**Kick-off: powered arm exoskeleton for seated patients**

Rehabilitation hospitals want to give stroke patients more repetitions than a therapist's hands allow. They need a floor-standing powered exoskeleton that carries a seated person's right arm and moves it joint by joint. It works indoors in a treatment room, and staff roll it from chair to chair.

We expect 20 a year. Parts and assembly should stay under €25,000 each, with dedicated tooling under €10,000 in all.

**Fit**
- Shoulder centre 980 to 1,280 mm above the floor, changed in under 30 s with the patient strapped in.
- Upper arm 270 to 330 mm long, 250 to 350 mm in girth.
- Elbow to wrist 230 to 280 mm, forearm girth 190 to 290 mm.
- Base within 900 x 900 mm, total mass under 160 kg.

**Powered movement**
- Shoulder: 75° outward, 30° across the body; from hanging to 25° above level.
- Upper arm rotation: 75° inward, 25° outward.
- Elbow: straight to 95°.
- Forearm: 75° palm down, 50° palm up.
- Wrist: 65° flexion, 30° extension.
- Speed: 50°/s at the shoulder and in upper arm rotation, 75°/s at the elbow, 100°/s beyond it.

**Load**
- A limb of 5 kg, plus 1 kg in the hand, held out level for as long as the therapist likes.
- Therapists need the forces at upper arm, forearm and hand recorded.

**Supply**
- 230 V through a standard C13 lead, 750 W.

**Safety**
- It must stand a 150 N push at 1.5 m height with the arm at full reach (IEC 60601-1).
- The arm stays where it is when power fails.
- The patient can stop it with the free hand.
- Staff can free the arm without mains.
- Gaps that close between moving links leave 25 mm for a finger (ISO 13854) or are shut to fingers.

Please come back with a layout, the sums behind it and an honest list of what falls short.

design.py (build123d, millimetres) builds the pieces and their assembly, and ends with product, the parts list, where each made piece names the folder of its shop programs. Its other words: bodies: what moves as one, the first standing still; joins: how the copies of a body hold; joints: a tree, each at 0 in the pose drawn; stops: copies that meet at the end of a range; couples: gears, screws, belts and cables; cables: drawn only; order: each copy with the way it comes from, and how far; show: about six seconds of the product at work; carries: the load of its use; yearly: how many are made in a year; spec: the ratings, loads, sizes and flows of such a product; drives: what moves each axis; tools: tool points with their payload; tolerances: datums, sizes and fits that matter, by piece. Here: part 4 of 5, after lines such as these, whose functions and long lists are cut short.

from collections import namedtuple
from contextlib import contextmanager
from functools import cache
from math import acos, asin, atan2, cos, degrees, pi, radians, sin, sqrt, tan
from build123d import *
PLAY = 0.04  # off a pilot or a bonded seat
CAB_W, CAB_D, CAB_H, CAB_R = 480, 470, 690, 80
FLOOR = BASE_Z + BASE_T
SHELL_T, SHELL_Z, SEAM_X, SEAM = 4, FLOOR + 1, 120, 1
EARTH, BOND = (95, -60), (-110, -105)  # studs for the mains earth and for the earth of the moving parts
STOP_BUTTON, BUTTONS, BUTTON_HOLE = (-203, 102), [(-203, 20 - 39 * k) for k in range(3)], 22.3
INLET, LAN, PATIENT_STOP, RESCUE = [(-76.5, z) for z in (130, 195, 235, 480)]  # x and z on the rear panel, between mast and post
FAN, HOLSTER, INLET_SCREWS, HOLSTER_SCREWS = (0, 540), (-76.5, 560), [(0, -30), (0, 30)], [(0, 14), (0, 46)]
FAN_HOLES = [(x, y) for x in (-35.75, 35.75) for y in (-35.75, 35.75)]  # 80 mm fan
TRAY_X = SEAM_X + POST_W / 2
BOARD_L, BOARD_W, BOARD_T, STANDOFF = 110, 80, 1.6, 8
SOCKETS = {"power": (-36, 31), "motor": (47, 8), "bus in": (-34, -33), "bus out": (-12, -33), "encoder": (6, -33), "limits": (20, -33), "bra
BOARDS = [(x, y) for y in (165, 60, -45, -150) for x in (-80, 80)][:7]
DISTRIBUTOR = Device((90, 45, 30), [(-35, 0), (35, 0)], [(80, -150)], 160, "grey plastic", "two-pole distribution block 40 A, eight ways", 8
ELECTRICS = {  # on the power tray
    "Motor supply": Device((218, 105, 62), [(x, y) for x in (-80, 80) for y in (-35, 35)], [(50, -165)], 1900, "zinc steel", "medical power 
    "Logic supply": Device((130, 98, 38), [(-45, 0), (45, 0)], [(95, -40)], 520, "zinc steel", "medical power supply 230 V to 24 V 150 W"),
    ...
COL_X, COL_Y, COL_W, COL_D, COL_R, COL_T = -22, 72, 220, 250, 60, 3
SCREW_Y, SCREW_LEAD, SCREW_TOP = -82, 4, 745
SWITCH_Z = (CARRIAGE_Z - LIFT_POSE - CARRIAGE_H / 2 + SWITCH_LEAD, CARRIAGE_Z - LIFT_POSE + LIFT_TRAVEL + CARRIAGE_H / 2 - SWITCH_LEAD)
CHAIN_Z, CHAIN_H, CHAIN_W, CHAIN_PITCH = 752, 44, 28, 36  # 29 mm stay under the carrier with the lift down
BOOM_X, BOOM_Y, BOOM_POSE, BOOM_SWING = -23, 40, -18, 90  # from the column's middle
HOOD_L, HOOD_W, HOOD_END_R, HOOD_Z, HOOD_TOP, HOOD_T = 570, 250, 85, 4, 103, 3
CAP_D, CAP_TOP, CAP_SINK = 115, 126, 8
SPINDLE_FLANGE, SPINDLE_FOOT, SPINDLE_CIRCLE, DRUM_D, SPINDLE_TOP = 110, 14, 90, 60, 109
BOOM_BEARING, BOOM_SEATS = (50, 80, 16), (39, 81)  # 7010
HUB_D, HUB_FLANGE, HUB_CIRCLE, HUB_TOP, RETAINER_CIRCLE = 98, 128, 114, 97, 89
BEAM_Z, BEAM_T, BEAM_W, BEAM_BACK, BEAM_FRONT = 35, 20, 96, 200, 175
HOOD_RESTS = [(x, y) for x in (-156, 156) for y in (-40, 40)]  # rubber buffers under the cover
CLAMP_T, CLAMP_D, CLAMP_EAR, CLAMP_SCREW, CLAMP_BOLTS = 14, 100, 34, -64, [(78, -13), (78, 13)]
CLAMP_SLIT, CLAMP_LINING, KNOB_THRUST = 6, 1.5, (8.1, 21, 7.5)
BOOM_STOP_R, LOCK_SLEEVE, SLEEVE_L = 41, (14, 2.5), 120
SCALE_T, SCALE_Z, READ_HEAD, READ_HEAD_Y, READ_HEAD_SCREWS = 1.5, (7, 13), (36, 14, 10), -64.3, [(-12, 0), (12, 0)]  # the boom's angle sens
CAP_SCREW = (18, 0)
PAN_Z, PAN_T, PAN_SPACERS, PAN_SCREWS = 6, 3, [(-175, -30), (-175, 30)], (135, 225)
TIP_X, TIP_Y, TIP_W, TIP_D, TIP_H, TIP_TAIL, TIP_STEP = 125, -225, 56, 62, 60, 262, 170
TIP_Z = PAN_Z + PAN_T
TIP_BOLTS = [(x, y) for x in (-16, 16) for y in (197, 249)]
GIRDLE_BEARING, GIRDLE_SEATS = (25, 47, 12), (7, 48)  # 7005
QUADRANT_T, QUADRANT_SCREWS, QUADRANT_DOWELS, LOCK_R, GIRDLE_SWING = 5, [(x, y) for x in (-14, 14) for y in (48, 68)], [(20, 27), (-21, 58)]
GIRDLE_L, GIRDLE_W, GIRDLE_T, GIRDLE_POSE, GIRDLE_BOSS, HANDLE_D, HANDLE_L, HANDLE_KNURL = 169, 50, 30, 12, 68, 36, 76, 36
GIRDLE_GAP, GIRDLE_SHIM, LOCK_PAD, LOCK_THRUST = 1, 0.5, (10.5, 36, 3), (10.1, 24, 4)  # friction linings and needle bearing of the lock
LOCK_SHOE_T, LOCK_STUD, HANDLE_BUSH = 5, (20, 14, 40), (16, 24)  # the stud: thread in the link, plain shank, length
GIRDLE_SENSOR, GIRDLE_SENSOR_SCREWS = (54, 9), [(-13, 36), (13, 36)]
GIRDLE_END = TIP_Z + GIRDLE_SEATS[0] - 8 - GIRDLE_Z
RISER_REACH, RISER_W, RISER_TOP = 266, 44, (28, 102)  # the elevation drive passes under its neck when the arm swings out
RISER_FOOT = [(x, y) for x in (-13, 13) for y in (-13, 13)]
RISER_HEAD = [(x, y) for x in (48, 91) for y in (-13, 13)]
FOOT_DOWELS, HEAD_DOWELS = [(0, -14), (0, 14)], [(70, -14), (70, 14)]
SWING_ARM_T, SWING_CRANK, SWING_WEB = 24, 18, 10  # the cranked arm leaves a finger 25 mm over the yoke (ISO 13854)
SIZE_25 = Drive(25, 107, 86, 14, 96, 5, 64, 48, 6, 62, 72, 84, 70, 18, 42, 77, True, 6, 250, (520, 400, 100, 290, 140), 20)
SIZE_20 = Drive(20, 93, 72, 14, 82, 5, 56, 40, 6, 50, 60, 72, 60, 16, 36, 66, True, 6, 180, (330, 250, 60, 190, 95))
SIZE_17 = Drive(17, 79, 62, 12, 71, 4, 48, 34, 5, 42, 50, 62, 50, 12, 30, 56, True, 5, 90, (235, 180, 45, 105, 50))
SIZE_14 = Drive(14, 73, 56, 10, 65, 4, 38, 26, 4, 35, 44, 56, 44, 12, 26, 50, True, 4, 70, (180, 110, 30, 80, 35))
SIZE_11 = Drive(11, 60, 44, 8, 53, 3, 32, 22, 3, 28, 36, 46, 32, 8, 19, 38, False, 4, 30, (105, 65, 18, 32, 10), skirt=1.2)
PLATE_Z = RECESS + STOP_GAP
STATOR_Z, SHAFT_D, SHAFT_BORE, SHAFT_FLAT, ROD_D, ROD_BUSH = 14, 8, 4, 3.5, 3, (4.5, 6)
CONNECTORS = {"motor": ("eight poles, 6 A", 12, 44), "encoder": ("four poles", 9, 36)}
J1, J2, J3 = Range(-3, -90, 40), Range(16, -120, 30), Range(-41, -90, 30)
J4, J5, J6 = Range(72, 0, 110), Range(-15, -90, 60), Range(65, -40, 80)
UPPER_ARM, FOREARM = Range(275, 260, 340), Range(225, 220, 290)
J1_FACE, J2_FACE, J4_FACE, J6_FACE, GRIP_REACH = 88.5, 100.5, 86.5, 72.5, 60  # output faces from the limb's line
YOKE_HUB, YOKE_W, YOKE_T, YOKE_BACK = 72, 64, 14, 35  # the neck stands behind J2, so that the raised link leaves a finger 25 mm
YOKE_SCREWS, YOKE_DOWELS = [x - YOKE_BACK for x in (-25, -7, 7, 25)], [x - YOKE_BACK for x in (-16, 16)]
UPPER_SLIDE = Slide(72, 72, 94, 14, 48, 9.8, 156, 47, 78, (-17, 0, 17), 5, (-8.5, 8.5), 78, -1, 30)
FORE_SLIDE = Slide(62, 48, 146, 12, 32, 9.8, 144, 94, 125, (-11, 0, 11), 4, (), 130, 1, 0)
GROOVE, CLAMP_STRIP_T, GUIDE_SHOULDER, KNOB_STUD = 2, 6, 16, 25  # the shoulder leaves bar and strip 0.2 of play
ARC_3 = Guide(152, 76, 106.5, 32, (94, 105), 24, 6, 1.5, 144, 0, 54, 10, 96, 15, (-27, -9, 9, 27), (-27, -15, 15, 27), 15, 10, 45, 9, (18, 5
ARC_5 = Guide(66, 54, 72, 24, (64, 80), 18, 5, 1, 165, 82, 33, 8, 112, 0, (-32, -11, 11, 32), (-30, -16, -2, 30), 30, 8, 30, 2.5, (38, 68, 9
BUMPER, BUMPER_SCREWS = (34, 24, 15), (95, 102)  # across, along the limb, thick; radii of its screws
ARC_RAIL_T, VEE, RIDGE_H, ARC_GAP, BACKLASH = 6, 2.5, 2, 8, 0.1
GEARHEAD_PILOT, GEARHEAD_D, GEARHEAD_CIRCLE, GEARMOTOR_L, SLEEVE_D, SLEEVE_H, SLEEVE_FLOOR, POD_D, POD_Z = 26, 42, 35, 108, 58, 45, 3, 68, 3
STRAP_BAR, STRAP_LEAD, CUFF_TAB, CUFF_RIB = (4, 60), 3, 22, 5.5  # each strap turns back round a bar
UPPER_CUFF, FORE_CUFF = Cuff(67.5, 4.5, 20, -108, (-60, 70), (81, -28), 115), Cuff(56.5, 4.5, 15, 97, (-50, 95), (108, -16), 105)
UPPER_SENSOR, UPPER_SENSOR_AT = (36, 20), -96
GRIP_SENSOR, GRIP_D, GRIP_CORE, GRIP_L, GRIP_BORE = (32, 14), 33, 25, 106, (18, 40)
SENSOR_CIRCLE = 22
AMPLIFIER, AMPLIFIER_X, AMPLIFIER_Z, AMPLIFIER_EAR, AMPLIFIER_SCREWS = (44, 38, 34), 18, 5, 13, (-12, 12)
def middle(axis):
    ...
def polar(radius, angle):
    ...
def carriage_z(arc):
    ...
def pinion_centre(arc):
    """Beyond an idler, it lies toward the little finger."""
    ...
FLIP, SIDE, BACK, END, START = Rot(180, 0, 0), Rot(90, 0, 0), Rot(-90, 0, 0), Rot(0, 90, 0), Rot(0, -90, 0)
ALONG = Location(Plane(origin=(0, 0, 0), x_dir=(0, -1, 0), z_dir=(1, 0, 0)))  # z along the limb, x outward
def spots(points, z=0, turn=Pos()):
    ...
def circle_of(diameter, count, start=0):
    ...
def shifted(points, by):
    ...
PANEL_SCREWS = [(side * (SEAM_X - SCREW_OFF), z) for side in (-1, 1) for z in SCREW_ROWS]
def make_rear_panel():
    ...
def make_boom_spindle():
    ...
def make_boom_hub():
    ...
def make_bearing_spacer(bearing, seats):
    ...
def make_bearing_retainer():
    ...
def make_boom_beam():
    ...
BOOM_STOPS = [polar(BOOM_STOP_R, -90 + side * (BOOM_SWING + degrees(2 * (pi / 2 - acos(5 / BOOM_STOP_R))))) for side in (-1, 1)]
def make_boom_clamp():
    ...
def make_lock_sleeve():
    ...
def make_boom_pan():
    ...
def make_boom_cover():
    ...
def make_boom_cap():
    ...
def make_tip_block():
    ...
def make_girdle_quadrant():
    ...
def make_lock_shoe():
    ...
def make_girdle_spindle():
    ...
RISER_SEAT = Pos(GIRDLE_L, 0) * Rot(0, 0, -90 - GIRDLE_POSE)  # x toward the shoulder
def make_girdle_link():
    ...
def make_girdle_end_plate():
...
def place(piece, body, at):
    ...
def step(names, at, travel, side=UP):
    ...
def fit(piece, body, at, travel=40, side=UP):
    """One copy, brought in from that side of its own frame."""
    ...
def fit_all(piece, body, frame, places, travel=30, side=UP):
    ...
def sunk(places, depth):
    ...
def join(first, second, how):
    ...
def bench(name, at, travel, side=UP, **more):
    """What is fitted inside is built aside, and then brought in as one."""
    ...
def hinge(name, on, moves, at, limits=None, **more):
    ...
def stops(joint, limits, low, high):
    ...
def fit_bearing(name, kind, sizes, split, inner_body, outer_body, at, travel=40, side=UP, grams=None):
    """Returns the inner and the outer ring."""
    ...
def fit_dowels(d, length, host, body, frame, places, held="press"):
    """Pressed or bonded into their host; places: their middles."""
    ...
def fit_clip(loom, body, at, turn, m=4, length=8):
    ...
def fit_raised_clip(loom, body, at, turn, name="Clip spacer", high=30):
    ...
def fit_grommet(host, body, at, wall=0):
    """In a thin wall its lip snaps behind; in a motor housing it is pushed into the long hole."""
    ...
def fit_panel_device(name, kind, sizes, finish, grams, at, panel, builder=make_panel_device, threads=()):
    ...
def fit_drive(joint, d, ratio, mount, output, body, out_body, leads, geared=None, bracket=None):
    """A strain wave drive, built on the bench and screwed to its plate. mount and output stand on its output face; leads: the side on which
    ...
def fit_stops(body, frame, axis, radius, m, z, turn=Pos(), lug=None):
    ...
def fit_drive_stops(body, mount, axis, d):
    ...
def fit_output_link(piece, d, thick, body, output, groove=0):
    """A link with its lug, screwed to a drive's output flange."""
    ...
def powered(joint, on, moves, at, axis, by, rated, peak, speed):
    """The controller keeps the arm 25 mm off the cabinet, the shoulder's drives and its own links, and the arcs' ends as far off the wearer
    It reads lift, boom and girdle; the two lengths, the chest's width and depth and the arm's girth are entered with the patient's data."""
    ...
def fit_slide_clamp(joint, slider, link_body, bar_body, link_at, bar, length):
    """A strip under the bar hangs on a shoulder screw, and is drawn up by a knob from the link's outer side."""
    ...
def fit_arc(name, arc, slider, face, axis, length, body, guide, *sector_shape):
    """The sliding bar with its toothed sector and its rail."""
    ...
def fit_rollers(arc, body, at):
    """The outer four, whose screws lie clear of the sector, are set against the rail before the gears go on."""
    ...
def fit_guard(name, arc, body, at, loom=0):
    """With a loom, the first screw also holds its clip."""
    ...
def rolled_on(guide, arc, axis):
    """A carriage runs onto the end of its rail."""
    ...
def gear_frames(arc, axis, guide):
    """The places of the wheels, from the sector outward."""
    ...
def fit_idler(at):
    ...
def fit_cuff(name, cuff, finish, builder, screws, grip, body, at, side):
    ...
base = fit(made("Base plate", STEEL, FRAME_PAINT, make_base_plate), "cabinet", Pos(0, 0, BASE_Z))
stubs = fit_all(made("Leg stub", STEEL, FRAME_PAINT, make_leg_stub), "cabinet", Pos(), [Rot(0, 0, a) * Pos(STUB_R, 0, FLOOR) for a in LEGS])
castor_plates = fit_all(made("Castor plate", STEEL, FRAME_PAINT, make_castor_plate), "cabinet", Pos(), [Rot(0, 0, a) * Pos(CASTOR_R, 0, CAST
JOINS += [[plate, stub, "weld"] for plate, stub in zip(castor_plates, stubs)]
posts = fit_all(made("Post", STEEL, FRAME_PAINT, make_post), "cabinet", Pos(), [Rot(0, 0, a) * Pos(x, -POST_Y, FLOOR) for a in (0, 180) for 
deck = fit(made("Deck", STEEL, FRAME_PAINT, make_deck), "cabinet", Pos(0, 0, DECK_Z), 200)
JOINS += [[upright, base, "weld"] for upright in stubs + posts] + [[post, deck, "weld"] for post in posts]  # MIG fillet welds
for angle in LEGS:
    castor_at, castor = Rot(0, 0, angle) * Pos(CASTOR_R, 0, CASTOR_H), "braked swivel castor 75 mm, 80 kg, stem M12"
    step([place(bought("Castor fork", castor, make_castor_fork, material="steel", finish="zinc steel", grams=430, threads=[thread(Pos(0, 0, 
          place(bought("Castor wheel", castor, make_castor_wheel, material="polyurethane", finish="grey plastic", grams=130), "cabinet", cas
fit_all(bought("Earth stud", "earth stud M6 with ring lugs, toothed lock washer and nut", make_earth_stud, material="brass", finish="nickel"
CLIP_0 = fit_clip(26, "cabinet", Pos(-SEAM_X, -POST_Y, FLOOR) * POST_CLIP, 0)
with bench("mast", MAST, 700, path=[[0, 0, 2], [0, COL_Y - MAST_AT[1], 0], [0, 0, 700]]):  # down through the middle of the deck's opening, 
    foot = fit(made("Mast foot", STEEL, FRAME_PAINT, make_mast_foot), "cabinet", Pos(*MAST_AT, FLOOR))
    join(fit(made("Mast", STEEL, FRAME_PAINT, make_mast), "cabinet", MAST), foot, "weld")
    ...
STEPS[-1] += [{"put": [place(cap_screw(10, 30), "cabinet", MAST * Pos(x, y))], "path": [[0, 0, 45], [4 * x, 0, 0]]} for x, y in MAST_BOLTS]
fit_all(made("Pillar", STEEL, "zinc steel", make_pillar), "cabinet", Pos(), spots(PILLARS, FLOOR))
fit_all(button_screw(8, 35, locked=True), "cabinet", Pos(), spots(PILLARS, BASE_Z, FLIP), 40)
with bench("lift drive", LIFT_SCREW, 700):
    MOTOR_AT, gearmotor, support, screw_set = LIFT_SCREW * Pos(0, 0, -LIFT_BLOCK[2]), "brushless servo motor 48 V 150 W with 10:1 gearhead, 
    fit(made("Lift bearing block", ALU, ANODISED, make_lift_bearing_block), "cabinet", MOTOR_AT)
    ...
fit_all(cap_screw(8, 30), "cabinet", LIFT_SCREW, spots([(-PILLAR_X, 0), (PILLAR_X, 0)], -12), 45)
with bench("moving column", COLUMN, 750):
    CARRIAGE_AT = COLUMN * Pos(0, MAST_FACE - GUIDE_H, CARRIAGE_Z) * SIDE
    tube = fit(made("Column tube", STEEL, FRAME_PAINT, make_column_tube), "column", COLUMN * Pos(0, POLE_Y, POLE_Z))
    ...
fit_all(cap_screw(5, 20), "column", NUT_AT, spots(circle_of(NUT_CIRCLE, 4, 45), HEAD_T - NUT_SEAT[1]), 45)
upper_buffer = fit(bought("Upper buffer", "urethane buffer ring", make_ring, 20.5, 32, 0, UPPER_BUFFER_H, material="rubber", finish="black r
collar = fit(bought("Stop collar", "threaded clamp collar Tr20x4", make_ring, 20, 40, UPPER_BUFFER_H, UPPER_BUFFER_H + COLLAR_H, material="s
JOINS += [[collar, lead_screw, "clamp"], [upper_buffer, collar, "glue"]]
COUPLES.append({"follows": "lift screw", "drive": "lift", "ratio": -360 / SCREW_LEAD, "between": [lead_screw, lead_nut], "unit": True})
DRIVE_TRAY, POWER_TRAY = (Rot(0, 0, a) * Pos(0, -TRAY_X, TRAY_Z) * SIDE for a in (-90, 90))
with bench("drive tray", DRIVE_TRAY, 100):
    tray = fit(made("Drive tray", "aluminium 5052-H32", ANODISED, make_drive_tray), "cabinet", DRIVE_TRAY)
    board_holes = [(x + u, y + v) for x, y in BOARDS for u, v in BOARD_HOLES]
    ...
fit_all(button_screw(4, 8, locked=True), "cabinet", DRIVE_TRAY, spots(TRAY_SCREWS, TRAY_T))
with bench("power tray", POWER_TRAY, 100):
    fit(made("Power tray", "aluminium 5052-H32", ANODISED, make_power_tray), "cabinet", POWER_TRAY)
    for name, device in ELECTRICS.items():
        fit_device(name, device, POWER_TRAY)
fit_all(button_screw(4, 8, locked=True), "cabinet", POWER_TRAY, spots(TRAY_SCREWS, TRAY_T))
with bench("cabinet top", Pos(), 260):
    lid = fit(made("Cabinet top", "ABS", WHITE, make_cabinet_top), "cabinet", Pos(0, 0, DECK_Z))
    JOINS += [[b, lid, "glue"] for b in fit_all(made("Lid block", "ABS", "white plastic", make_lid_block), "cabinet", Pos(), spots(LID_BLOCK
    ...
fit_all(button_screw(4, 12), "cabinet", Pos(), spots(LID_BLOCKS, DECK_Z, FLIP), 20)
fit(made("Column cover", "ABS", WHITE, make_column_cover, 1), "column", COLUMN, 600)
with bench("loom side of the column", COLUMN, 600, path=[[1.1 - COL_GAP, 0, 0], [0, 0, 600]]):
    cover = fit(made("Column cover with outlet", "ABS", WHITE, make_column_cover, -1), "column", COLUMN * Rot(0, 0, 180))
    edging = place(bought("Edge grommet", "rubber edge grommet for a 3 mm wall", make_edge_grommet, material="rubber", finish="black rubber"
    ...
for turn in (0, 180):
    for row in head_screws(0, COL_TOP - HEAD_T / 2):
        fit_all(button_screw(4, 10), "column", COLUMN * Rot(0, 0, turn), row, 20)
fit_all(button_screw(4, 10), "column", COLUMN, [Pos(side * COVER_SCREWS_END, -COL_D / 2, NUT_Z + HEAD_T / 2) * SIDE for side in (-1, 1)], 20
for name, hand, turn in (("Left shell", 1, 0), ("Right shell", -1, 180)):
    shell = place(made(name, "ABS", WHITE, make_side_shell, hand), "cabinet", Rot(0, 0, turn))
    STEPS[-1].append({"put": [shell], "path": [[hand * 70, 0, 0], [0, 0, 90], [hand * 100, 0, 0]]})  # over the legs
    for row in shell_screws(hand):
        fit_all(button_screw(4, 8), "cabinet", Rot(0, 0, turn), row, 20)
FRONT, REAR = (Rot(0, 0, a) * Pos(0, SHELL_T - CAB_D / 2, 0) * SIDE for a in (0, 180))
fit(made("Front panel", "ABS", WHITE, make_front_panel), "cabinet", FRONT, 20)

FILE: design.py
with bench("rear panel", REAR, 70):
    fit(made("Rear panel", "ABS", WHITE, make_rear_panel), "cabinet", REAR)
    fit(bought("Mains inlet", "mains inlet IEC 60320 C14 with switch, two fuses 6.3 A, filter and captive nuts", make_mains_inlet, material="plastic", finish="black plastic", grams=120,
               threads=[thread(s, 4, 7) for s in spots(INLET_SCREWS)]), "cabinet", REAR * Pos(*INLET), 20, DOWN)
    fit(bought("Fan", "fan 80 mm, 24 V 2 W", make_fan, material="plastic", finish="black plastic", grams=85, threads=[thread(s, 4, 25) for s in spots(FAN_HOLES)]), "cabinet", REAR * Pos(*FAN), 20, DOWN)
    fit_all(button_screw(4, 12), "cabinet", REAR, spots(shifted(FAN_HOLES, FAN), SHELL_T), 20)
    fit_all(button_screw(4, 10), "cabinet", REAR, spots(shifted(INLET_SCREWS, INLET), SHELL_T), 20)
    fit_panel_device("Network socket", "RJ45 panel socket 22 mm", (20, 3, 36), "black plastic", 20, REAR * Pos(*LAN, SHELL_T), SHELL_T)
    fit_panel_device("Rescue switch", "turn switch 22 mm, 24 V 3 A, linked make and break contacts", (24, 16, 36), "black plastic", 30, REAR * Pos(*RESCUE, SHELL_T), SHELL_T)
    STOP_SOCKET_AT, HOLSTER_AT = REAR * Pos(*PATIENT_STOP, SHELL_T), REAR * Pos(*HOLSTER, SHELL_T)
    fit_panel_device("Hand stop socket", "panel socket 22 mm, four poles, for the patient's stop switch", (), "black plastic", 20, STOP_SOCKET_AT, SHELL_T, make_stop_socket, [thread(Pos(0, 0, 4), 12, 9, False, 1)])
    holster = fit(bought("Hand stop holder", "holder for a hand switch", make_holster, material="nylon", finish="black plastic", grams=30, threads=[thread(s, 4, 8) for s in spots(HOLSTER_SCREWS, 0, FLIP)]), "cabinet", HOLSTER_AT, 20)
    fit_all(button_screw(4, 10), "cabinet", REAR, spots(shifted(HOLSTER_SCREWS, HOLSTER), 0, FLIP), 20)

for panel in (FRONT, REAR):
    fit_all(button_screw(4, 8), "cabinet", panel, spots(PANEL_SCREWS, SHELL_T), 20)

# The patient holds this switch in the free hand; between sessions it stands in its holder
STOP_PLUG_AT, HAND_STOP_AT = STOP_SOCKET_AT * Pos(0, 0, 4), HOLSTER_AT * HOLSTER_CUP * Pos(0, 0, 3)
fit(bought("Hand stop plug", "four-pole plug M12 on its lead", make_revolved, (0, -8), (12, -8, 0.5), (12, 0), (15, 0), (15, 26), (8, 38), (0, 38), material="plastic", finish="black plastic", grams=15,
           threads=[thread(Pos(), 12, 8, True, 1)]), "cabinet", STOP_PLUG_AT, 20)
hand_stop = bought("Hand stop switch", "hand-held stop switch, two break contacts, on a coiled lead of 3 m", make_revolved, (0, 0), (30, 0, 2), (30, 95, 2), (16, 95), (16, 100), (26, 100), (26, 108, 3), (0, 108),
                   material="plastic", finish="yellow plastic", grams=110)
join(fit(hand_stop, "cabinet", HAND_STOP_AT, 70), holster, "rests")

spindle = fit(made("Boom spindle", ALLOY, "blackened steel", make_boom_spindle), "column", BOOM)
fit_all(cap_screw(8, 16), "column", BOOM, spots(circle_of(SPINDLE_CIRCLE, 6), SPINDLE_FOOT - 8.2))
boom_lug = fit(cap_screw(6, 10), "column", BOOM * Pos(0, -BOOM_STOP_R, SPINDLE_FOOT))
boom_scale = bought("Boom scale", "absolute magnetic scale ring 110 x 113 x 6", make_ring, SPINDLE_FLANGE + PLAY, SPINDLE_FLANGE + 2 * SCALE_T, *SCALE_Z, material="ferrite", finish="black plastic", grams=13)
join(fit(boom_scale, "column", BOOM, 120), spindle, "glue")
with bench("boom", BOOM, 130):
    BEAM_TOP, CLAMP_AT = BEAM_Z + BEAM_T, BOOM * Pos(0, 0, BEAM_Z - CLAMP_T)
    fit(made("Boom beam", ALU, ANODISED, make_boom_beam), "boom", BOOM * Pos(0, 0, BEAM_Z))
    hub = fit(made("Boom hub", ALU, ANODISED, make_boom_hub), "boom", BOOM)
    fit_all(cap_screw(6, 25), "boom", BOOM, spots(circle_of(HUB_CIRCLE, 6, 30), BEAM_TOP + 10), 45)
    for k, z in enumerate(BOOM_SEATS):
        inner, outer = fit_bearing("Boom bearing", "angular contact ball bearing 7010", BOOM_BEARING, 61, "column", "boom", BOOM * Pos(0, 0, z), 70, grams=260)
        JOINS += [[inner, spindle, "press"], [outer, hub, "press"]]
        if k == 0:
            fit(made("Boom bearing spacer", ALU, ANODISED, make_bearing_spacer, BOOM_BEARING, BOOM_SEATS), "boom", BOOM * Pos(0, 0, z + BOOM_BEARING[2]), 60)
    fit(made("Bearing retainer", STEEL, "zinc steel", make_bearing_retainer), "boom", BOOM * Pos(0, 0, HUB_TOP))
    fit_all(cap_screw(4, 10), "boom", BOOM, spots(circle_of(RETAINER_CIRCLE, 3), HUB_TOP + PAN_T))
    clamp = fit(made("Boom clamp", "steel C45", "blackened steel", make_boom_clamp), "boom", CLAMP_AT, 30, DOWN)
    clamp_lining = fit(bought("Clamp lining", "friction lining strip 14 x 1.5", make_clamp_lining, material="phenolic", finish="#4a3f38 plastic", grams=7), "boom", CLAMP_AT, 30, DOWN)
    join(clamp_lining, clamp, "glue")
    fit_all(cap_screw(8, 30), "boom", BOOM, spots(CLAMP_BOLTS, BEAM_TOP), 45)
    boom_stops = fit_all(cap_screw(6, 10), "boom", CLAMP_AT, spots(BOOM_STOPS, 0, FLIP))
    tip = fit(made("Tip block", ALU, PALE, make_tip_block), "boom", TIP * Pos(0, 0, TIP_Z), 50, DOWN)
    fit_all(cap_screw(8, 40), "boom", TIP, spots(TIP_BOLTS, BEAM_TOP), 50)
    fit_all(bought("Pan spacer", "hexagon spacer M5x26, male and female", make_spacer, 5, 8, BEAM_Z - TIP_Z, 8, 10, material="steel", finish="zinc steel", grams=10,
                   threads=[thread(Pos(), 5, 8, True), thread(Pos(0, 0, BEAM_Z - TIP_Z), 5, 10)]), "boom", BOOM, spots(PAN_SPACERS, BEAM_Z, FLIP))
    with bench("boom pan", BOOM, 20, DOWN):
        READ_HEAD_AT = BOOM * Pos(0, READ_HEAD_Y, TIP_Z)
        fit(made("Boom pan", "aluminium 5052-H32", FRAME_PAINT, make_boom_pan), "boom", BOOM * Pos(0, 0, PAN_Z))
        fit(bought("Boom sensor", "absolute magnetic read head 24 V, RS-485", make_read_head, material="aluminium", finish="black paint", grams=15, threads=[thread(s, 3, 7) for s in spots(READ_HEAD_SCREWS, 0, FLIP)]), "boom", READ_HEAD_AT, 20)
        fit_all(button_screw(3, 8), "boom", READ_HEAD_AT, spots(READ_HEAD_SCREWS, -PAN_T, FLIP), 15)
    fit_all(button_screw(5, 10, locked=True), "boom", BOOM, spots(PAN_SPACERS + [(TIP_X, TIP_Y + y) for y in PAN_SCREWS], PAN_Z, FLIP))
fit_all(bought("Cover buffer", "rubber buffer 20 x 30 with stud M6", make_buffer, 20, 30, 6, 10, material="rubber", finish="black rubber", grams=16, threads=[thread(Pos(), 6, 10, True)]), "boom", BOOM, spots(HOOD_RESTS, BEAM_TOP))
fit(bought("Boom locknut, thread lock", "bearing locknut KM10", make_locknut, 50, 70, 11, material="steel", finish="blackened steel", grams=140, threads=[thread(Pos(0, 0, 11), 50, 11, False, 1.5)]), "column", BOOM * Pos(0, 0, HUB_TOP), 25)
fit(made("Boom cover", "ABS", WHITE, make_boom_cover), "boom", BOOM, 130)
fit_all(button_screw(4, 12), "boom", BOOM, spots(circle_of(RETAINER_CIRCLE, 3, 60), HOOD_TOP))
fit(made("Boom cap", "PA12", WHITE, make_boom_cap), "column", BOOM)
fit(bought("Cap washer", "large washer ISO 7093 M6", make_ring, 6.4, 18, 0, 1.6, material="steel", finish="zinc steel", grams=3), "column", BOOM * Pos(0, 0, CAP_TOP - CAP_SINK))
fit(button_screw(6, 20, locked=True), "column", BOOM * Pos(0, 0, CAP_TOP - CAP_SINK + 1.6))
fit(button_screw(4, 20, locked=True), "column", BOOM * Pos(*CAP_SCREW, CAP_TOP - 2))  # it keeps the cap from turning
LOCK_AT = CLAMP_AT * Pos(CLAMP_SCREW, CLAMP_EAR / 2, CLAMP_T / 2) * BACK
fit(made("Lock sleeve", "stainless steel 304", "steel", make_lock_sleeve), "boom", LOCK_AT, SLEEVE_L + 10)
fit(bought("Knob thrust bearing", "needle thrust bearing AXK 0821 with two LS washers", make_ring, *KNOB_THRUST[:2], 0, KNOB_THRUST[2], material="steel", finish="steel", grams=15), "boom", LOCK_AT * Pos(0, 0, SLEEVE_L), 15)
fit(bought("Boom lock knob", "star knob 50 with stud M8x160", make_star_knob, 50, 30, 8, 160, material="plastic", finish="black plastic", grams=100, threads=[thread(Pos(), 8, 160, True)]), "boom", LOCK_AT * Pos(0, 0, SLEEVE_L + KNOB_THRUST[2]), 170)
hinge("boom swing", "column", "boom", BOOM, [-BOOM_SWING, BOOM_SWING], holds_by=[clamp_lining, spindle])
stops("boom swing", (-BOOM_SWING, BOOM_SWING), [boom_lug, boom_stops[1]], [boom_lug, boom_stops[0]])

# The girdle.
girdle_rings = []
for k, z in enumerate(GIRDLE_SEATS):
    inner, outer = fit_bearing("Girdle bearing", "angular contact ball bearing 7005", GIRDLE_BEARING, 33, "girdle", "boom", TIP * Pos(0, 0, TIP_Z + z), 55, grams=80)
    girdle_rings.append(inner)
    join(outer, tip, "press")
    if k == 0:
        fit(made("Girdle bearing spacer", ALU, ANODISED, make_bearing_spacer, GIRDLE_BEARING, GIRDLE_SEATS), "boom", TIP * Pos(0, 0, TIP_Z + z + GIRDLE_BEARING[2]), 45)
fit_dowels(6, 16, tip, "boom", TIP, spots(QUADRANT_DOWELS, TIP_Z + TIP_H + QUADRANT_T - 8))
quadrant = fit(made("Girdle quadrant", "stainless steel 304", "steel", make_girdle_quadrant), "boom", TIP * Pos(0, 0, TIP_Z + TIP_H))
fit_all(cap_screw(5, 12), "boom", TIP, spots(QUADRANT_SCREWS, TIP_Z + TIP_H + QUADRANT_T))
girdle_spindle = fit(made("Girdle spindle", ALLOY, "blackened steel", make_girdle_spindle), "girdle", GIRDLE, 70)
JOINS += [[ring, girdle_spindle, "press"] for ring in girdle_rings]
fit(bought("Girdle locknut, thread lock", "bearing locknut KM5", make_locknut, 25, 38, 7, material="steel", finish="blackened steel", grams=25, threads=[thread(Pos(0, 0, 7), 25, 7, False, 1.5)]), "girdle", TIP * Pos(0, 0, TIP_Z + GIRDLE_SEATS[0]) * FLIP, 20)
magnet = bought("Girdle magnet", "diametric magnet 10 x 2 in a brass cup", make_revolved, (0, -3), (12, -3), (12, 0), (0, 0), material="brass", finish="brass", grams=3)
join(fit(magnet, "girdle", GIRDLE * Pos(0, 0, GIRDLE_END), 10, DOWN), girdle_spindle, "glue")
GIRDLE_SENSOR_AT = TIP * Pos(0, 0, TIP_Z)
fit(bought("Girdle sensor", "touchless absolute angle sensor 24 V, RS-485", make_girdle_sensor, material="aluminium", finish="black paint", grams=40), "boom", GIRDLE_SENSOR_AT, 15, DOWN)
fit_all(cap_screw(4, 12), "boom", GIRDLE_SENSOR_AT, spots(GIRDLE_SENSOR_SCREWS, 4 - GIRDLE_SENSOR[1], FLIP), 20)
# The shim is chosen, from 0.1 to 1 thick, so that the slack lining just clears the quadrant.
fit(bought("Girdle shim", "shim ring DIN 988 25 x 35", make_ring, 25.1, 35, -GIRDLE_SHIM, 0, material="steel", finish="steel", grams=2), "girdle", GIRDLE)
with bench("girdle link", GIRDLE, 45):
    girdle_link = fit(made("Girdle link", ALU, ANODISED, make_girdle_link), "girdle", GIRDLE)
    pad = bought("Lock lining", "friction lining washer {} x {} x {}".format(*LOCK_PAD), make_ring, *LOCK_PAD[:2], 0, LOCK_PAD[2], material="phenolic", finish="#4a3f38 plastic", grams=5)
    lining = fit(pad, "girdle", GIRDLE * Pos(LOCK_R, 0, -GIRDLE_GAP), 10, DOWN)
    join(lining, girdle_link, "glue")
    fit_dowels(5, 16, girdle_link, "girdle", GIRDLE * RISER_SEAT, spots(FOOT_DOWELS, GIRDLE_T))
    riser = fit(made("Girdle riser", ALU, ANODISED, make_girdle_riser), "girdle", RISER, 30, (0, 1, 0))
    fit_all(cap_screw(8, 30), "girdle", GIRDLE * RISER_SEAT, spots(RISER_FOOT, 12, FLIP), 50)
    stud = fit(bought("Lock stud, thread lock", f"stud DIN 835 M10x{LOCK_STUD[2]}, 8.8", make_lock_stud, material="steel", finish="blackened steel", grams=33,
                      threads=[thread(FLIP, 10, LOCK_STUD[0], True), thread(Pos(0, 0, -LOCK_STUD[1]), 10, LOCK_STUD[2] - LOCK_STUD[1], True)]), "girdle", GIRDLE * Pos(LOCK_R, 0), 30, DOWN)
    CLIP_1 = fit_clip(8, "girdle", GIRDLE * GIRDLE_CLIP, 90)
fit(made("Girdle end plate", "stainless steel 304", "steel", make_girdle_end_plate), "girdle", GIRDLE * Pos(0, 0, GIRDLE_T))
fit(button_screw(10, 25, locked=True), "girdle", GIRDLE * Pos(0, 0, GIRDLE_T + QUADRANT_T))
SHOE_AT = GIRDLE * Pos(LOCK_R, 0, -GIRDLE_GAP - QUADRANT_T - LOCK_PAD[2] - LOCK_SHOE_T)
HANDLE_AT = SHOE_AT * Pos(0, 0, -LOCK_THRUST[2])
with bench("lock shoe", SHOE_AT, 40, DOWN):  # it rides on the stud's plain shank, so that the quadrant is gripped on both faces
    shoe = fit(made("Lock shoe", "stainless steel 304", "steel", make_lock_shoe), "girdle", SHOE_AT)
    join(fit(pad, "girdle", SHOE_AT * Pos(0, 0, LOCK_SHOE_T), 10), shoe, "glue")
fit(bought("Lock thrust bearing", "needle thrust bearing AXK 1024 with two washers", make_ring, *LOCK_THRUST[:2], 0, LOCK_THRUST[2], material="steel", finish="steel", grams=9), "girdle", HANDLE_AT, 40, DOWN)
with bench("girdle handle", HANDLE_AT, 25, DOWN):
    handle = fit(made("Girdle handle", ALU, PALE, make_girdle_handle), "girdle", HANDLE_AT)
    bush = bought("Handle bush", "knurled brass threaded bush M10, {} x {}, greased".format(*HANDLE_BUSH), make_ring, 10, HANDLE_BUSH[0] + PLAY, -HANDLE_BUSH[1], 0, material="brass", finish="brass", grams=27,
                  threads=[thread(Pos(), 10, HANDLE_BUSH[1])])
    join(fit(bush, "girdle", HANDLE_AT, 30), handle, "press")
hinge("girdle", "boom", "girdle", GIRDLE, [-GIRDLE_SWING, GIRDLE_SWING], holds_by=[lining, quadrant])
stops("girdle", (-GIRDLE_SWING, GIRDLE_SWING), [stud, quadrant], [stud, quadrant])

# J1 and J2.
J1_AT = SHOULDER * Pos(0, 0, J1_FACE)
J1_MOUNT, J1_OUT = J1_AT * Rot(0, 0, middle(J1) - 90), J1_AT * Rot(0, 0, J1.pose - 90)
fit_dowels(5, 16, riser, "girdle", J1_AT, spots(shifted(HEAD_DOWELS, (-RISER_REACH, 0)), PLATE_Z + SWING_CRANK))
fit(made("Swing drive plate", HARD_ALU, ANODISED, make_swing_drive_plate), "girdle", J1_AT * Pos(0, 0, PLATE_Z))
fit_all(cap_screw(6, 25), "girdle", J1_AT, spots(shifted(RISER_HEAD, (-RISER_REACH, 0)), PLATE_Z + SWING_CRANK + SWING_ARM_T - 9))
fit_drive_stops("girdle", J1_MOUNT, J1, SIZE_20)
motor = fit_drive("shoulder swing", SIZE_20, 100, J1_MOUNT, J1_OUT, "girdle", "yoke", -30)
powered("shoulder swing", "girdle", "yoke", SHOULDER, J1, motor, 40, 82, 60)
yoke_top, YOKE_AT = fit_output_link(made("Yoke top", HARD_ALU, ANODISED, make_yoke_top), SIZE_20, YOKE_T, "yoke", J1_OUT, GROOVE)
J2_AT = SWING * Pos(0, -J2_FACE, 0) * SIDE
J2_MOUNT, J2_OUT = J2_AT * Rot(0, 0, middle(J2) + SIZE_25.lug), J2_AT * Rot(0, 0, J2.pose)
fit_dowels(4, 12, yoke_top, "yoke", YOKE_AT, spots([(YOKE_REACH, y) for y in YOKE_DOWELS], 0, FLIP))
fit(made("Yoke side", HARD_ALU, ANODISED, make_yoke_side), "yoke", J2_AT * Pos(0, 0, PLATE_Z), 20, (0, -1, 0))
fit_all(cap_screw(6, 20), "yoke", YOKE_AT, spots([(YOKE_REACH, y) for y in YOKE_SCREWS], YOKE_T - 6.2))
fit_drive_stops("yoke", J2_MOUNT, J2, SIZE_25)
motor = fit_drive("shoulder elevation", SIZE_25, 100, J2_MOUNT, J2_OUT, "yoke", "upper arm link", -150, bracket=made("Loom bracket", "stainless steel 304", "steel", make_loom_bracket))
CLIP_2 = fit_raised_clip(26, "yoke", PLACES["Loom bracket"][0] * YOKE_CLIP, -65, "Short clip spacer", 18)
# The loaded arm, held level on the longest settings, asks 54 N m of J2.
powered("shoulder elevation", "yoke", "upper arm link", SWING * SIDE, J2, motor, 67, 120, 60)
_, UPPER_LINK_AT = fit_output_link(made("Upper arm link", HARD_ALU, ANODISED, make_upper_arm_link), SIZE_25, UPPER_SLIDE.thick, "upper arm link", J2_OUT, GROOVE)
AMPLIFIER_AT = UPPER_LINK_AT * Pos(AMPLIFIER_X + 12, -UPPER_SLIDE.hub / 2, AMPLIFIER_Z - AMPLIFIER_EAR) * SIDE * Rot(0, 0, 180)
fit(bought("Sensor amplifier", "three-channel strain gauge amplifier 24 V 1 W, RS-485, with two through terminals", make_amplifier, material="plastic", finish="black plastic", grams=55), "upper arm link", AMPLIFIER_AT, 20)
fit_all(cap_screw(4, 10), "upper arm link", AMPLIFIER_AT, spots([(x, -AMPLIFIER_EAR) for x in AMPLIFIER_SCREWS], 4), 45)

# The upper arm and all beyond it.
with bench("upper arm", UPPER_LINK_AT, 25, DOWN):
    upper_bar, upper_sector, RAIL_3 = fit_arc("Upper arm", ARC_3, UPPER_SLIDE, J2_FACE, J3, UPPER_ARM, "upper arm arc", GUIDE_3, make_upper_arm_sector)
    CARRIAGE_3 = GUIDE_3 * Rot(0, 0, J3.pose) * Pos(0, 0, carriage_z(ARC_3))
    J4_AT = ELBOW * Pos(0, -J4_FACE, 0) * SIDE
    J4_MOUNT, J4_OUT, ELBOW_AT = J4_AT * Rot(0, 0, middle(J4)), J4_AT * Rot(0, 0, J4.pose), J4_AT * Pos(0, 0, PLATE_Z)
    with bench("upper arm carriage", GUIDE_3, 40, **rolled_on(GUIDE_3, ARC_3, J3)):
        carriage = fit(made("Upper arm carriage", HARD_ALU, ANODISED, make_upper_arm_carriage), "upper arm", CARRIAGE_3)
        fit_dowels(3, 10, carriage, "upper arm", CARRIAGE_3, spots(ELBOW_DOWELS, ARC_3.plate))
        fit(made("Elbow plate", HARD_ALU, ANODISED, make_elbow_plate), "upper arm", ELBOW_AT, 20, (1, 0, 0))
        fit_all(cap_screw(5, 12), "upper arm", CARRIAGE_3, spots(ELBOW_BOLTS, 5.2, FLIP))
        fit_rollers(ARC_3, "upper arm", CARRIAGE_3)
        fit(cap_screw(4, 6), "upper arm", CARRIAGE_3 * Pos(*polar(ARC_3.stop, ARC_3.lead + ARC_3.lug_turn)) * FLIP, 15)  # its head meets the stops
        fit_drive_stops("upper arm", J4_MOUNT, J4, SIZE_17)
        across = [(0, side * SENSOR_CIRCLE / 2) for side in (-1, 1)]
        SENSOR_AT = ELBOW_AT * Pos(UPPER_SENSOR_AT, 0)
        fit(bought("Upper arm sensor", "three-axis strain gauge force sensor 600 N with overload stops", make_round_sensor, *UPPER_SENSOR, (across, 4), (across, 4), material="aluminium", finish="steel", grams=50,
                   threads=[thread(s, 4, 7) for s in spots(across)] + [thread(s, 4, 9) for s in spots(across, -UPPER_SENSOR[1], FLIP)]), "upper arm", SENSOR_AT, 15, DOWN)
        fit_all(cap_screw(4, 12), "upper arm", SENSOR_AT, spots(across, SIZE_17.plate - 4.2))
    fit_stops("upper arm arc", RAIL_3 * Rot(0, 0, ARC_3.lug_turn), J3, ARC_3.stop, 4, ARC_RAIL_T)
    BUMPERS = [PLACES["Upper arm sector"][0] * bumper_seat(hand) for hand in (-1, 1)]  # they cap sector and rail, and stop the robot at a touch of 10 N
    for end, hand, ending, at in zip(("Front", "Rear"), (-1, 1), ("end resistor 8.2 kohm", "through lead"), BUMPERS):
        kind = "pressure-sensitive foam safety bumper {} x {} x {} to ISO 13856-3, with {}".format(*BUMPER, ending)
        fit(bought(f"{end} bumper", kind, make_bumper, hand, material="polyurethane", finish="#b9b8b4 plastic", grams=9), "upper arm arc", at, 15)
        fit_all(button_screw(3, 8, locked=True), "upper arm arc", at, bumper_screws(2), 25)
    PINION_3, = gear_frames(ARC_3, J3, GUIDE_3)  # it turns 336 degrees from stop to stop, so that its encoder is absolute
    motor = fit_drive("arm rotation", SIZE_14, 80, CARRIAGE_3 * Pos(*pinion_centre(ARC_3), -PLATE_Z) * Rot(0, 0, ARC_3.offset + 30), PINION_3 * Pos(0, 0, PINION_3_FACE), "upper arm", "arm pinion", -30, "arm pinion")
    pinion = fit(made("Upper arm pinion", ALLOY, "blackened steel", make_upper_arm_pinion), "arm pinion", PINION_3, 25, DOWN)
    fit_all(cap_screw(4, 16), "arm pinion", PINION_3, spots(circle_of(SIZE_14.out_circle, 6, 30), 6, FLIP))
    fit_guard("Upper arm", ARC_3, "upper arm", GUIDE_3 * Rot(0, 0, J3.pose))
    powered("arm rotation", "upper arm arc", "upper arm", GUIDE_3, J3, motor, 15, 45, 60)
    hinge("arm pinion", "upper arm", "arm pinion", PINION_3)
    COUPLES.insert(0, {"follows": "arm pinion", "drive": "arm rotation", "ratio": ARC_3.teeth / ARC_3.pinion, "between": [pinion, upper_sector]})
    motor = fit_drive("elbow", SIZE_17, 100, J4_MOUNT, J4_OUT, "upper arm", "forearm link", -30)
    CLIP_4 = fit_raised_clip(20, "upper arm", ELBOW_AT * ELBOW_CLIP, 90)
    powered("elbow", "upper arm", "forearm link", ELBOW * SIDE, J4, motor, 24, 54, 90)
    _, FORE_LINK_AT = fit_output_link(made("Forearm link", HARD_ALU, ANODISED, make_forearm_link), SIZE_17, FORE_SLIDE.thick, "forearm link", J4_OUT, GROOVE)
    CLIP_3 = fit_raised_clip(14, "forearm link", FORE_LINK_AT * FORE_CLIP, 0)
    fit(bought("Forearm sensor", "three-axis force sensor 600 N with overload stops, 24 V, red anodised", make_red_sensor, material="aluminium", finish="#8e1535 paint", grams=110, threads=[thread(s, 4, 9) for s in RED_THREADS]), "forearm link", FORE * ALONG, 30, (0, 1, 0))
    fit_all(cap_screw(4, 25), "forearm link", FORE * ALONG, sunk(RED_SCREWS, 7), 40)
    with bench("forearm", FORE_LINK_AT, 20, DOWN):
        fore_bar, fore_sector, RAIL_5 = fit_arc("Forearm", ARC_5, FORE_SLIDE, J4_FACE, J5, FOREARM, "forearm arc", GUIDE_5, make_sector, ARC_5, FORE_SLIDE, J4_FACE, J5)
        fit_stops("forearm arc", RAIL_5, J5, ARC_5.stop, 4, ARC_RAIL_T, lug=ARC_5.lug)
        CARRIAGE_5, (IDLER_5, PINION_5) = GUIDE_5 * Rot(0, 0, J5.pose) * Pos(0, 0, carriage_z(ARC_5)), gear_frames(ARC_5, J5, GUIDE_5)
        with bench("wrist", GUIDE_5, 50, **rolled_on(GUIDE_5, ARC_5, J5)):
            carriage = fit(made("Forearm carriage", HARD_ALU, PALE, make_forearm_carriage), "wrist", CARRIAGE_5)
            fit_dowels(3, 10, carriage, "wrist", CARRIAGE_5, spots(WRIST_DOWELS, ARC_5.plate))
            POD_AT = CARRIAGE_5 * Pos(*pinion_centre(ARC_5), ARC_5.plate)
            fit(made("Gearhead sleeve", ALU, ANODISED, make_gearhead_sleeve), "wrist", POD_AT)
            kind, SHAFT_AT = "brushless servo motor 48 V 50 W with 25:1 planetary gearhead, 3 N m, holding brake 24 V, thermistor and multi-turn absolute encoder", PINION_5 * Pos(0, 0, GEARMOTOR_SHAFT)
            forearm_motor = step([place(bought("Forearm motor", kind, make_gearmotor, material="steel", finish="black paint", grams=520,
                                               threads=[thread(s, 4, 8) for s in gearhead_screws(0, FLIP)]), "wrist", POD_AT * Pos(0, 0, SLEEVE_FLOOR)),
                                  place(bought("Forearm motor shaft", kind, make_gearmotor_shaft, material="steel", finish="steel", grams=40), "forearm pinion", SHAFT_AT)], POD_AT, 110)
            fit_all(cap_screw(4, 12), "wrist", POD_AT, gearhead_screws(4.2 - ARC_5.plate, FLIP))
            pod = fit(made("Motor pod", "PA12", "#f1ede2 plastic", make_motor_pod), "wrist", POD_AT, 90)
            for at in POD_LEADS.values():
                fit_grommet(pod, "wrist", POD_AT * at, 2.5)
            for at in POD_SCREWS:
                fit(button_screw(3, 6), "wrist", POD_AT * at, 12)
            LEADS["forearm rotation"] = {name: (POD_AT * at, (POD_D - GEARHEAD_D) / 2) for name, at in POD_LEADS.items()}
            J6_AT = WRIST * Pos(0, 0, J6_FACE)
            J6_MOUNT, J6_OUT = J6_AT * Rot(0, 0, middle(J6)), J6_AT * Rot(0, 0, J6.pose)
            fit(made("Wrist plate", HARD_ALU, ANODISED, make_wrist_plate), "wrist", J6_AT * Pos(0, 0, PLATE_Z), 20, (1, 0, 0))
            fit_all(cap_screw(4, 10), "wrist", CARRIAGE_5, spots(WRIST_BOLTS, 4.2, FLIP))
            fit_rollers(ARC_5, "wrist", CARRIAGE_5)
            fit_drive_stops("wrist", J6_MOUNT, J6, SIZE_11)
            wrist_motor = fit_drive("wrist flexion", SIZE_11, 100, J6_MOUNT, J6_OUT, "wrist", "hand", -90)
            _, HAND_AT = fit_output_link(made("Hand link", HARD_ALU, PALE, make_hand_link), SIZE_11, HAND_LINK_T, "hand", J6_OUT)
            GRIP_SENSOR_AT = HAND_AT * Pos(GRIP_REACH, 0)
            GRIP_AT = GRIP_SENSOR_AT * Pos(0, 0, -GRIP_SENSOR[1])
            fit(bought("Grip sensor", "six-axis force sensor 250 N, 24 V", make_round_sensor, *GRIP_SENSOR, (circle_of(SENSOR_CIRCLE, 3), 3), ([(0, 0)], 8), material="aluminium", finish="black paint", grams=35,
                       threads=[thread(s, 3, 7) for s in spots(circle_of(SENSOR_CIRCLE, 3))] + [thread(Pos(0, 0, -GRIP_SENSOR[1]) * FLIP, 8, 11.5)]), "hand", GRIP_SENSOR_AT, 20, DOWN)
            fit_all(cap_screw(3, 10), "hand", GRIP_SENSOR_AT, spots(circle_of(SENSOR_CIRCLE, 3), HAND_LINK_T - 3.2), 18)
            core = fit(made("Grip core", ALU, "black paint", make_grip_core), "hand", GRIP_AT, 20, DOWN)
            fit(cap_screw(8, 50), "hand", GRIP_AT * Pos(0, 0, -GRIP_BORE[1]) * FLIP, 125)
            sleeve = bought("Grip", "silicone grip sleeve 33 x 24, closed at one end", make_revolved, (0, -GRIP_L - 4), (GRIP_D, -GRIP_L - 4, 4), (GRIP_D, -4, 1), (GRIP_CORE - 0.8, -4), (GRIP_CORE - 0.8, -GRIP_L), (0, -GRIP_L), material="silicone", finish="black rubber", grams=45)
            grip = fit(sleeve, "hand", GRIP_AT, 115, DOWN)
            join(grip, core, "press")
        fit(bought("Stop pin, thread lock", "socket screw M5x15 with a plain dog point 3.5 x 7", make_stop_pin, material="steel", finish="blackened steel", grams=3, threads=[thread(Pos(), 5, ARC_5.plate, True)]),
            "wrist", CARRIAGE_5 * Pos(ARC_5.stop, 0, ARC_5.plate), 150)  # its point meets the stops
        pinion = fit(made("Forearm pinion", ALLOY, "blackened steel", make_forearm_pinion), "forearm pinion", PINION_5, 25, DOWN)
        fit(bought("Pinion set screw, thread lock", "ISO4026 M4x5", make_set_screw, 4, 5), "forearm pinion", PINION_5 * Pos(SHAFT_FLAT + 5, 0, ARC_5.face + 5) * END, 45)
        idler = fit_idler(IDLER_5)
        CLIP_5 = fit_guard("Forearm", ARC_5, "wrist", GUIDE_5 * Rot(0, 0, J5.pose), 14)
    fit_slide_clamp("forearm length", FORE_SLIDE, "forearm link", "forearm arc", FORE_LINK_AT, fore_bar, FOREARM)
    powered("forearm rotation", "forearm arc", "wrist", GUIDE_5, J5, forearm_motor, 4, 12, 120)
    hinge("forearm pinion", "wrist", "forearm pinion", PINION_5)
    hinge("forearm idler", "wrist", "forearm idler", IDLER_5)
    COUPLES.append({"follows": "forearm idler", "drive": "forearm rotation", "ratio": ARC_5.teeth / ARC_5.idler, "between": [idler, fore_sector]})
    COUPLES.append({"follows": "forearm pinion", "drive": "forearm idler", "ratio": -ARC_5.idler / ARC_5.pinion, "between": [pinion, idler]})
    powered("wrist flexion", "wrist", "hand", WRIST, J6, wrist_motor, 3, 9, 120)
fit_slide_clamp("upper arm length", UPPER_SLIDE, "upper arm link", "upper arm arc", UPPER_LINK_AT, upper_bar, UPPER_ARM)
fit_cuff("Upper arm", UPPER_CUFF, "#d5d3cc plastic", make_upper_cuff, UPPER_CUFF_SCREWS, 8, "upper arm", ELBOW * Pos(UPPER_CUFF.at, 0, 0) * ALONG, (-1, 0, 0))
fit_cuff("Forearm", FORE_CUFF, DARK, make_forearm_cuff, FORE_CUFF_SCREWS, CUFF_TAB, "forearm link", FORE * Pos(FORE_CUFF.at, 0, 0) * ALONG, (-1, 0, 0))


# ---------------------------------------------------------------- cables
CABLES = []


def heading(at, toward):
    return Location(Plane(origin=at, z_dir=toward))


def cable(d, *route, finish="black rubber"):
    """route: a body's name, then the points on it. A Location is passed along its z, a plain point in line with its neighbours. Returns the end."""
    bodies = [next(b for b in reversed(route[:k]) if isinstance(b, str)) for k, item in enumerate(route) if not isinstance(item, str)]
    stations = [item for item in route if not isinstance(item, str)]
    at = [s.position if isinstance(s, Location) else Vector(s) for s in stations]
    stations = [s if isinstance(s, Location) else heading(s, (at[k] - at[k - 1]).normalized() + (at[min(k + 1, len(at) - 1)] - at[min(k, len(at) - 2)]).normalized()) for k, s in enumerate(stations)]
    CABLES.append({"d": d, "finish": finish, "through": [[body, point(s), way(s)] for body, s in zip(bodies, stations)]})
    return stations[-1]


def bent(d, *corners):
    """Straight runs between these corners, with bends of a little over three diameters."""
    at = [Vector(c) for c in corners]
    at = [p for p, before in zip(at, [None, *at]) if before is None or (p - before).length > 1]
    stations = [heading(at[0], at[1] - at[0])]
    for before, here, after in zip(at, at[1:], at[2:]):
        come, go = (here - before).normalized(), (after - here).normalized()
        lead = 3.5 * d * tan(radians(come.get_angle(go)) / 2)
        stations += [heading(here - come * lead, come), heading(here + go * lead, go)] if lead > 0.5 else []
    return [*stations, heading(at[-1], at[-1] - at[-2])]


def wire(d, *corners, finish="black rubber"):
    return cable(d, "cabinet", *bent(d, *corners), finish=finish)


def terminal(name, number, level, copy=0):
    """A terminal on the power tray, and the corner above it."""
    at = (PLACES[name][copy] * terminals(ELECTRICS[name])[number]).position
    return [at, Vector(TRAY_X + level, at.Y, at.Z)]


def socket(board, name, level):
    """A socket on a drive board, and the corner above it."""
    return [(DRIVE_TRAY * Pos(*BOARDS[board]) * Pos(*SOCKETS[name], z)).position for z in (STANDOFF + BOARD_T, level)]


def into(mouth, depth=0, before=6):
    return [mouth * Pos(0, 0, z) * FLIP for z in (before, -depth)]


def plugged(joint, name, body, loom, at, toward, pigtail=()):
    """A branch of a loom ends in a keyed connector, from which a drive's own short leads go on."""
    poles, diameter, length = CONNECTORS[name]
    start = heading(at, toward)
    pair = bought(f"{name.capitalize()} connector", f"keyed in-line plug and socket, {poles}", make_connector, diameter, length, material="plastic", finish="black plastic", grams=diameter)
    fit(pair, body, start, 5, (1, 0, 0))
    cable(4, body, *loom, start)
    for lead, (mouth, depth) in LEADS[joint].items():
        if (lead == "encoder") == (name == "encoder"):
            cable(3 if lead == "brake" else 4, body, start * Pos(0, 0, length), *pigtail, *into(mouth, depth, 3))


def clipped(eye, sense=1, beside=0):
    """Through a clip's eye; two looms lie one above the other."""
    return [eye * Pos(0, 0, beside) * (BACK if sense > 0 else SIDE)]


def tied(*numbers):
    """Hook and loop ties round the last two looms, at these points of theirs."""
    first, second = CABLES[-2:]
    for k in numbers:
        (body, a, along), (_, b, _) = first["through"][k], second["through"][k]
        centre, across = (Vector(a) + Vector(b)) / 2, (Vector(a) - Vector(b)).length
        cable(round(across + first["d"] + 2), body, *[heading(centre + Vector(along) * z, along) for z in (-5, 5)], finish="black fabric")


def distributor(way):
    at = (PLACES["Distribution block"][0] * terminals(DISTRIBUTOR)[way]).position
    return [at, Vector(-TRAY_X - 44, at.Y, at.Z)]


# Mains, earth and the stop circuit.
REAR_X = -INLET[0]
wire(6, (REAR_X, 185, 140), (REAR_X, 145, 140), (REAR_X, 145, 70), (190, 145, 70), (222, 100, 70), *terminal("Motor supply", 5, 77)[::-1])
wire(3, (REAR_X, 185, 115), (REAR_X, 160, 115), (REAR_X, 160, 82), (EARTH[0], EARTH[1] + 40, FLOOR + 5.5), (EARTH[0], EARTH[1] + 6, FLOOR + 5.5), finish="#7fa32a plastic")
wire(3, (EARTH[0] + 6, EARTH[1], FLOOR + 5.5), (150, EARTH[1], FLOOR + 5.5), (222, EARTH[1], 120), *terminal("Motor supply", 1, 77)[::-1], finish="#7fa32a plastic")
for d, level, start, end in ((6, 72, ("Motor supply", 4, 0), ("Logic supply", 5, 0)), (5, 72, ("Motor supply", 0, 0), ("Contactor", 5, 0)), (5, 72, ("Contactor", 0, 0), ("Contactor", 4, 1)),
                             (5, 72, ("Contactor", 0, 1), ("Inrush limiter", 2, 0)), (5, 60, ("Inrush limiter", 5, 0), ("Brake chopper", 5, 0)), (4, 78, ("Bumper relay", 3, 0), ("Safety relay", 8, 0)),
                             (3, 72, ("Safety relay", 9, 0), ("Bus terminals", 4, 0)), (4, 86, ("Control computer", 2, 0), ("Bus terminals", 6, 0)),
                             (4, 60, ("Logic supply", 1, 0), ("Fuse block", 6, 0)), (4, 78, ("Fuse block", 4, 0), ("Control computer", 4, 0)),
                             (3, 66, ("Fuse block", 3, 0), ("Control computer", 3, 0)), (3, 66, ("Fuse block", 2, 0), ("Control computer", 2, 0)), (4, 78, ("Fuse block", 1, 0), ("Safety relay", 7, 0)),
                             (3, 60, ("Fuse block", 0, 0), ("Back-up unit", 5, 0)), (3, 78, ("Back-up unit", 3, 0), ("Safety relay", 6, 0)),
                             (3, 82, ("Safety relay", 3, 0), ("Contactor", 3, 0)), (3, 82, ("Safety relay", 2, 0), ("Contactor", 2, 1)), (3, 84, ("Safety relay", 4, 0), ("Control computer", 0, 0))):
    wire(d, *terminal(*start[:2], level, start[2]), *terminal(*end[:2], level, end[2])[::-1])
wire(4, (*STOP_BUTTON, CAB_H - 48), (*STOP_BUTTON, 620), (-222, 60, 620), (-222, -88, 648), (226, -88, 648), *terminal("Safety relay", 1, 81)[::-1])
wire(4, (REAR_X, 205, PATIENT_STOP[1]), (REAR_X, 165, PATIENT_STOP[1]), (115, 165, 105), (200, 165, 105), (228, 130, 105), (228, -130, 400), *terminal("Safety relay", 0, 83)[::-1])
cable(4, "cabinet", STOP_PLUG_AT * Pos(0, 0, 38), (REAR_X, 312, 300), (REAR_X, 308, 520), *into(HAND_STOP_AT * Pos(0, -15, 14) * SIDE))
wire(5, (REAR_X, 199, LAN[1]), (REAR_X, 125, LAN[1]), (105, 125, 88), (218, 125, 88), (218, 165, 180), *terminal("Control computer", 5, 73)[::-1])
wire(3, (40, 218, FAN[1]), (70, 218, FAN[1]), (85, 190, 624), (222, 150, 624), *terminal("Fuse block", 5, 77)[::-1])
button_lead = wire(4, (-203, -72, 636), (-160, -72, 636), (226, -72, 636), *terminal("Control computer", 1, 81)[::-1])
for button in BUTTONS[:2]:
    wire(2, (*button, CAB_H - 36), (*button, 636), (-203, -72, 636))

# The front button frees the arm's brakes while it is held, once the rescue switch is turned.
wire(4, *terminal("Safety relay", 5, 79), (224, -100, 620), (-170, -100, 620), (*BUTTONS[2], 620), (*BUTTONS[2], CAB_H - 36))
wire(3, (REAR_X, 199, RESCUE[1]), (REAR_X, 187, RESCUE[1]), (120, 187, RESCUE[1]), (120, 180, 632), (215, 140, 632), *terminal("Safety relay", 10, 79)[::-1])

# The 48 V go from the distribution block to each board. The bus goes in at one socket and on from the other; its last lead, to the lift's board, has no release core.
CHAINED = (4, 2, 0, 1, 3, 5, 6)
wire(5, *terminal("Brake chopper", 0, 45), (190, -160, 200), (190, -160, 60), (-189, -160, 60), *distributor(7)[::-1])
for way_out, board in enumerate(CHAINED[-1:] + CHAINED[:-1]):
    wire(4, *distributor(way_out), *socket(board, "power", 44)[::-1])
wire(5, *terminal("Bus terminals", 2, 55), (200, -190, 200), (200, -145, 50), (-180, -145, 50), (-180, 150, 95), *socket(CHAINED[0], "bus in", 35)[::-1])

for first, second in zip(CHAINED, CHAINED[1:]):
    wire(5, *socket(first, "bus out", 37), *socket(second, "bus in", 37)[::-1])

# The lift's motor, brake, encoder and limit switches.
for d, z, name in ((6, 100, "motor"), (3, 80, "brake"), (4, 62, "encoder")):
    wire(d, (COL_X, COL_Y + SCREW_Y - 28.5, z), (COL_X, -75, z), (-200, -75, z), *socket(6, name, 55)[::-1])
wire(3, (COL_X, 119, SWITCH_Z[0] - 8), (COL_X, 119, 90), (-172, 100, 90), *socket(6, "limits", 27)[::-1])
wire(3, (COL_X, 119, SWITCH_Z[1] - 8), (COL_X, 119, 200), (-48, 119, 160), (-48, 119, 98), (-168, 104, 98), *socket(6, "limits", 23)[::-1])

# Two looms leave the drive tray, hang in a loop under the column, climb inside it and run through the carrier.
TRUNK = {"motor": 52, "encoder": 64, "brake": 52, "limits": 52}  # height over the tray
MOTOR_START, SIGNAL_START = (Vector(-TRAY_X - TRUNK[name], -20, z) for name, z in (("motor", 604), ("encoder", 592)))
for board in range(6):
    for d, name, start in ((4, "motor", MOTOR_START), (4, "encoder", SIGNAL_START), (3, "brake", MOTOR_START), (2, "limits", MOTOR_START)):
        down, up = socket(board, name, TRUNK[name])
        wire(d, down, up, (up.X, 4, up.Z), (up.X, 4, start.Z), start)
wire(3, *terminal("Control computer", 3, 76), (221, -62, 655), (-180, -62, 655), (-180, 0, 640), (SIGNAL_START.X, 4, SIGNAL_START.Z), SIGNAL_START)  # the sensors' bus
wire(3, *terminal("Bumper relay", 0, 66), (211, -120, 655), (-160, -120, 655), (-172, 0, 630), (SIGNAL_START.X, 4, SIGNAL_START.Z), SIGNAL_START)  # the bumpers
wire(3, (BOND[0] - 6, BOND[1], FLOOR + 5.5), (-225, BOND[1], FLOOR + 5.5), (-225, BOND[1], 560), (-225, 20, 560), (MOTOR_START.X, 20, MOTOR_START.Z), MOTOR_START, finish="#7fa32a plastic")  # earths the arm through each motor lead


def through_carrier(z):
    return [heading(point(COLUMN, x, y, CHAIN_Z + z), (*polar(1, a), 0)) for x, y, a in [(x + polar(CHAIN_PITCH / 2, a)[0], y + polar(CHAIN_PITCH / 2, a)[1], a) for x, y, a in chain_pins()[:-1]]]


def down_the_post(d, start, beside, top):
    """Over the tray's edge, through the clip, and into the loop that the lift takes up."""
    eye = CLIP_0 * Pos(beside, 0)
    x, y, _ = eye.position
    return ["cabinet", *bent(d, start, (start.X, y, top), (x, y, top), eye.position), heading((-116, y + 36 - 3 * min(beside, 0), 250), DOWN)]


# Between two clips each loom is longer than they ever lie apart, over the whole range of the joints and slides between them.
# There it hangs free, with its forks; each point is listed on a link near it
FORK = cable(14, *down_the_post(14, MOTOR_START, 6, 640),
             "column", *bent(14, (-116, 132, 250), (-116, 132, CHAIN_Z + 7), (-160, 55, CHAIN_Z + 7), (-154, 0, CHAIN_Z + 7)), *through_carrier(7),
             (66, -226, 742), (70, -272, 692), (10, -316, 668), (-91, -399, 713), (-100, -361, 779), (-31, -288, 796), (-16, -237, 811), heading((-45, -205, 835), (-0.8, 0.2, 0.5)))
MOTOR_BRANCH = cable(14, "column", FORK, "girdle", (-93, -219, 848), (-112, -296, 834), "yoke", heading((-104, -345, 843), (0.2, -0.9, 0.4)))
MOTOR_SPLIT = cable(14, "yoke", MOTOR_BRANCH, (-95, -406, 920), *clipped(CLIP_2, 1, 6))
OUTLET = cable(12, *down_the_post(12, SIGNAL_START, -7, 624),
               "column", *bent(12, (-116, 116, 250), (-116, 116, CHAIN_Z - 7), (-164, 55, CHAIN_Z - 7), (-154, 0, CHAIN_Z - 7)), *through_carrier(-7))
SIGNAL_FORK = cable(12, "column", OUTLET, (74, -231, 731), (70, -285, 675), (10, -338, 670), (-62, -400, 710), (-85, -372, 770), (-28, -290, 786), (6, -232, 812), heading((-30, -195, 838), (-0.9, 0.2, 0.4)))
SIGNAL_BRANCH = cable(12, "column", SIGNAL_FORK, "girdle", (-80, -215, 855), (-98, -285, 845), "yoke", heading((-93, -345, 853), (0.15, -0.9, 0.4)))
SIGNAL_SPLIT = cable(12, "yoke", SIGNAL_BRANCH, (-84, -412, 920), *clipped(CLIP_2, 1, -7))

# Cloth sleeves wrap both looms under the boom's tip, and on their way up to the yoke.
cable(36, "column", heading((-76, -340, 784), (0.65, 0.75, 0.15)), (-30, -289, 791), heading((-8, -245, 807), (0.3, 0.9, 0.4)), finish="black fabric")
cable(38, "column", heading((-11, -254, 803), (0.3, 0.9, 0.4)), heading((-8, -245, 807), (0.3, 0.9, 0.4)), finish="#77716a fabric")  # the pale band that ties the sleeve
cable(40, "column", heading((-10, -228, 815), (-0.6, 0.65, 0.5)), heading((-38, -198, 838), (-0.6, 0.65, 0.5)), finish="black fabric")
cable(28, "yoke", heading((-94, -380, 870), (0.1, -0.75, 0.65)), (-90, -409, 920), heading((-81, -405, 975), (0.15, 0.12, 1)), finish="black fabric")

# The angle sensors of boom and girdle.
cable(3, "column", SIGNAL_FORK, (-62, -160, 838), "boom", (-36, -80, 850), (-12, -14, 866), *into(READ_HEAD_AT * Pos(READ_HEAD[0] / 2, 0, 6) * END))
cable(3, "column", SIGNAL_FORK, (-78, -170, 840), "boom", (-70, -126, 845), *into(GIRDLE_SENSOR_AT * Pos(-GIRDLE_SENSOR[0] / 2, 0, -6) * START))

# The shoulder.
swing_lead = cable(8, "column", FORK, (-80, -167, 846), "boom", (-62, -120, 885), "girdle", (-25, -150, 962), (35, -176, 960), *clipped(CLIP_1, -1), (120, -204, 962), (84, -240, 1020))
plugged("shoulder swing", "motor", "girdle", [swing_lead], (62, -266, 1068), (0, -0.85, 0.5))
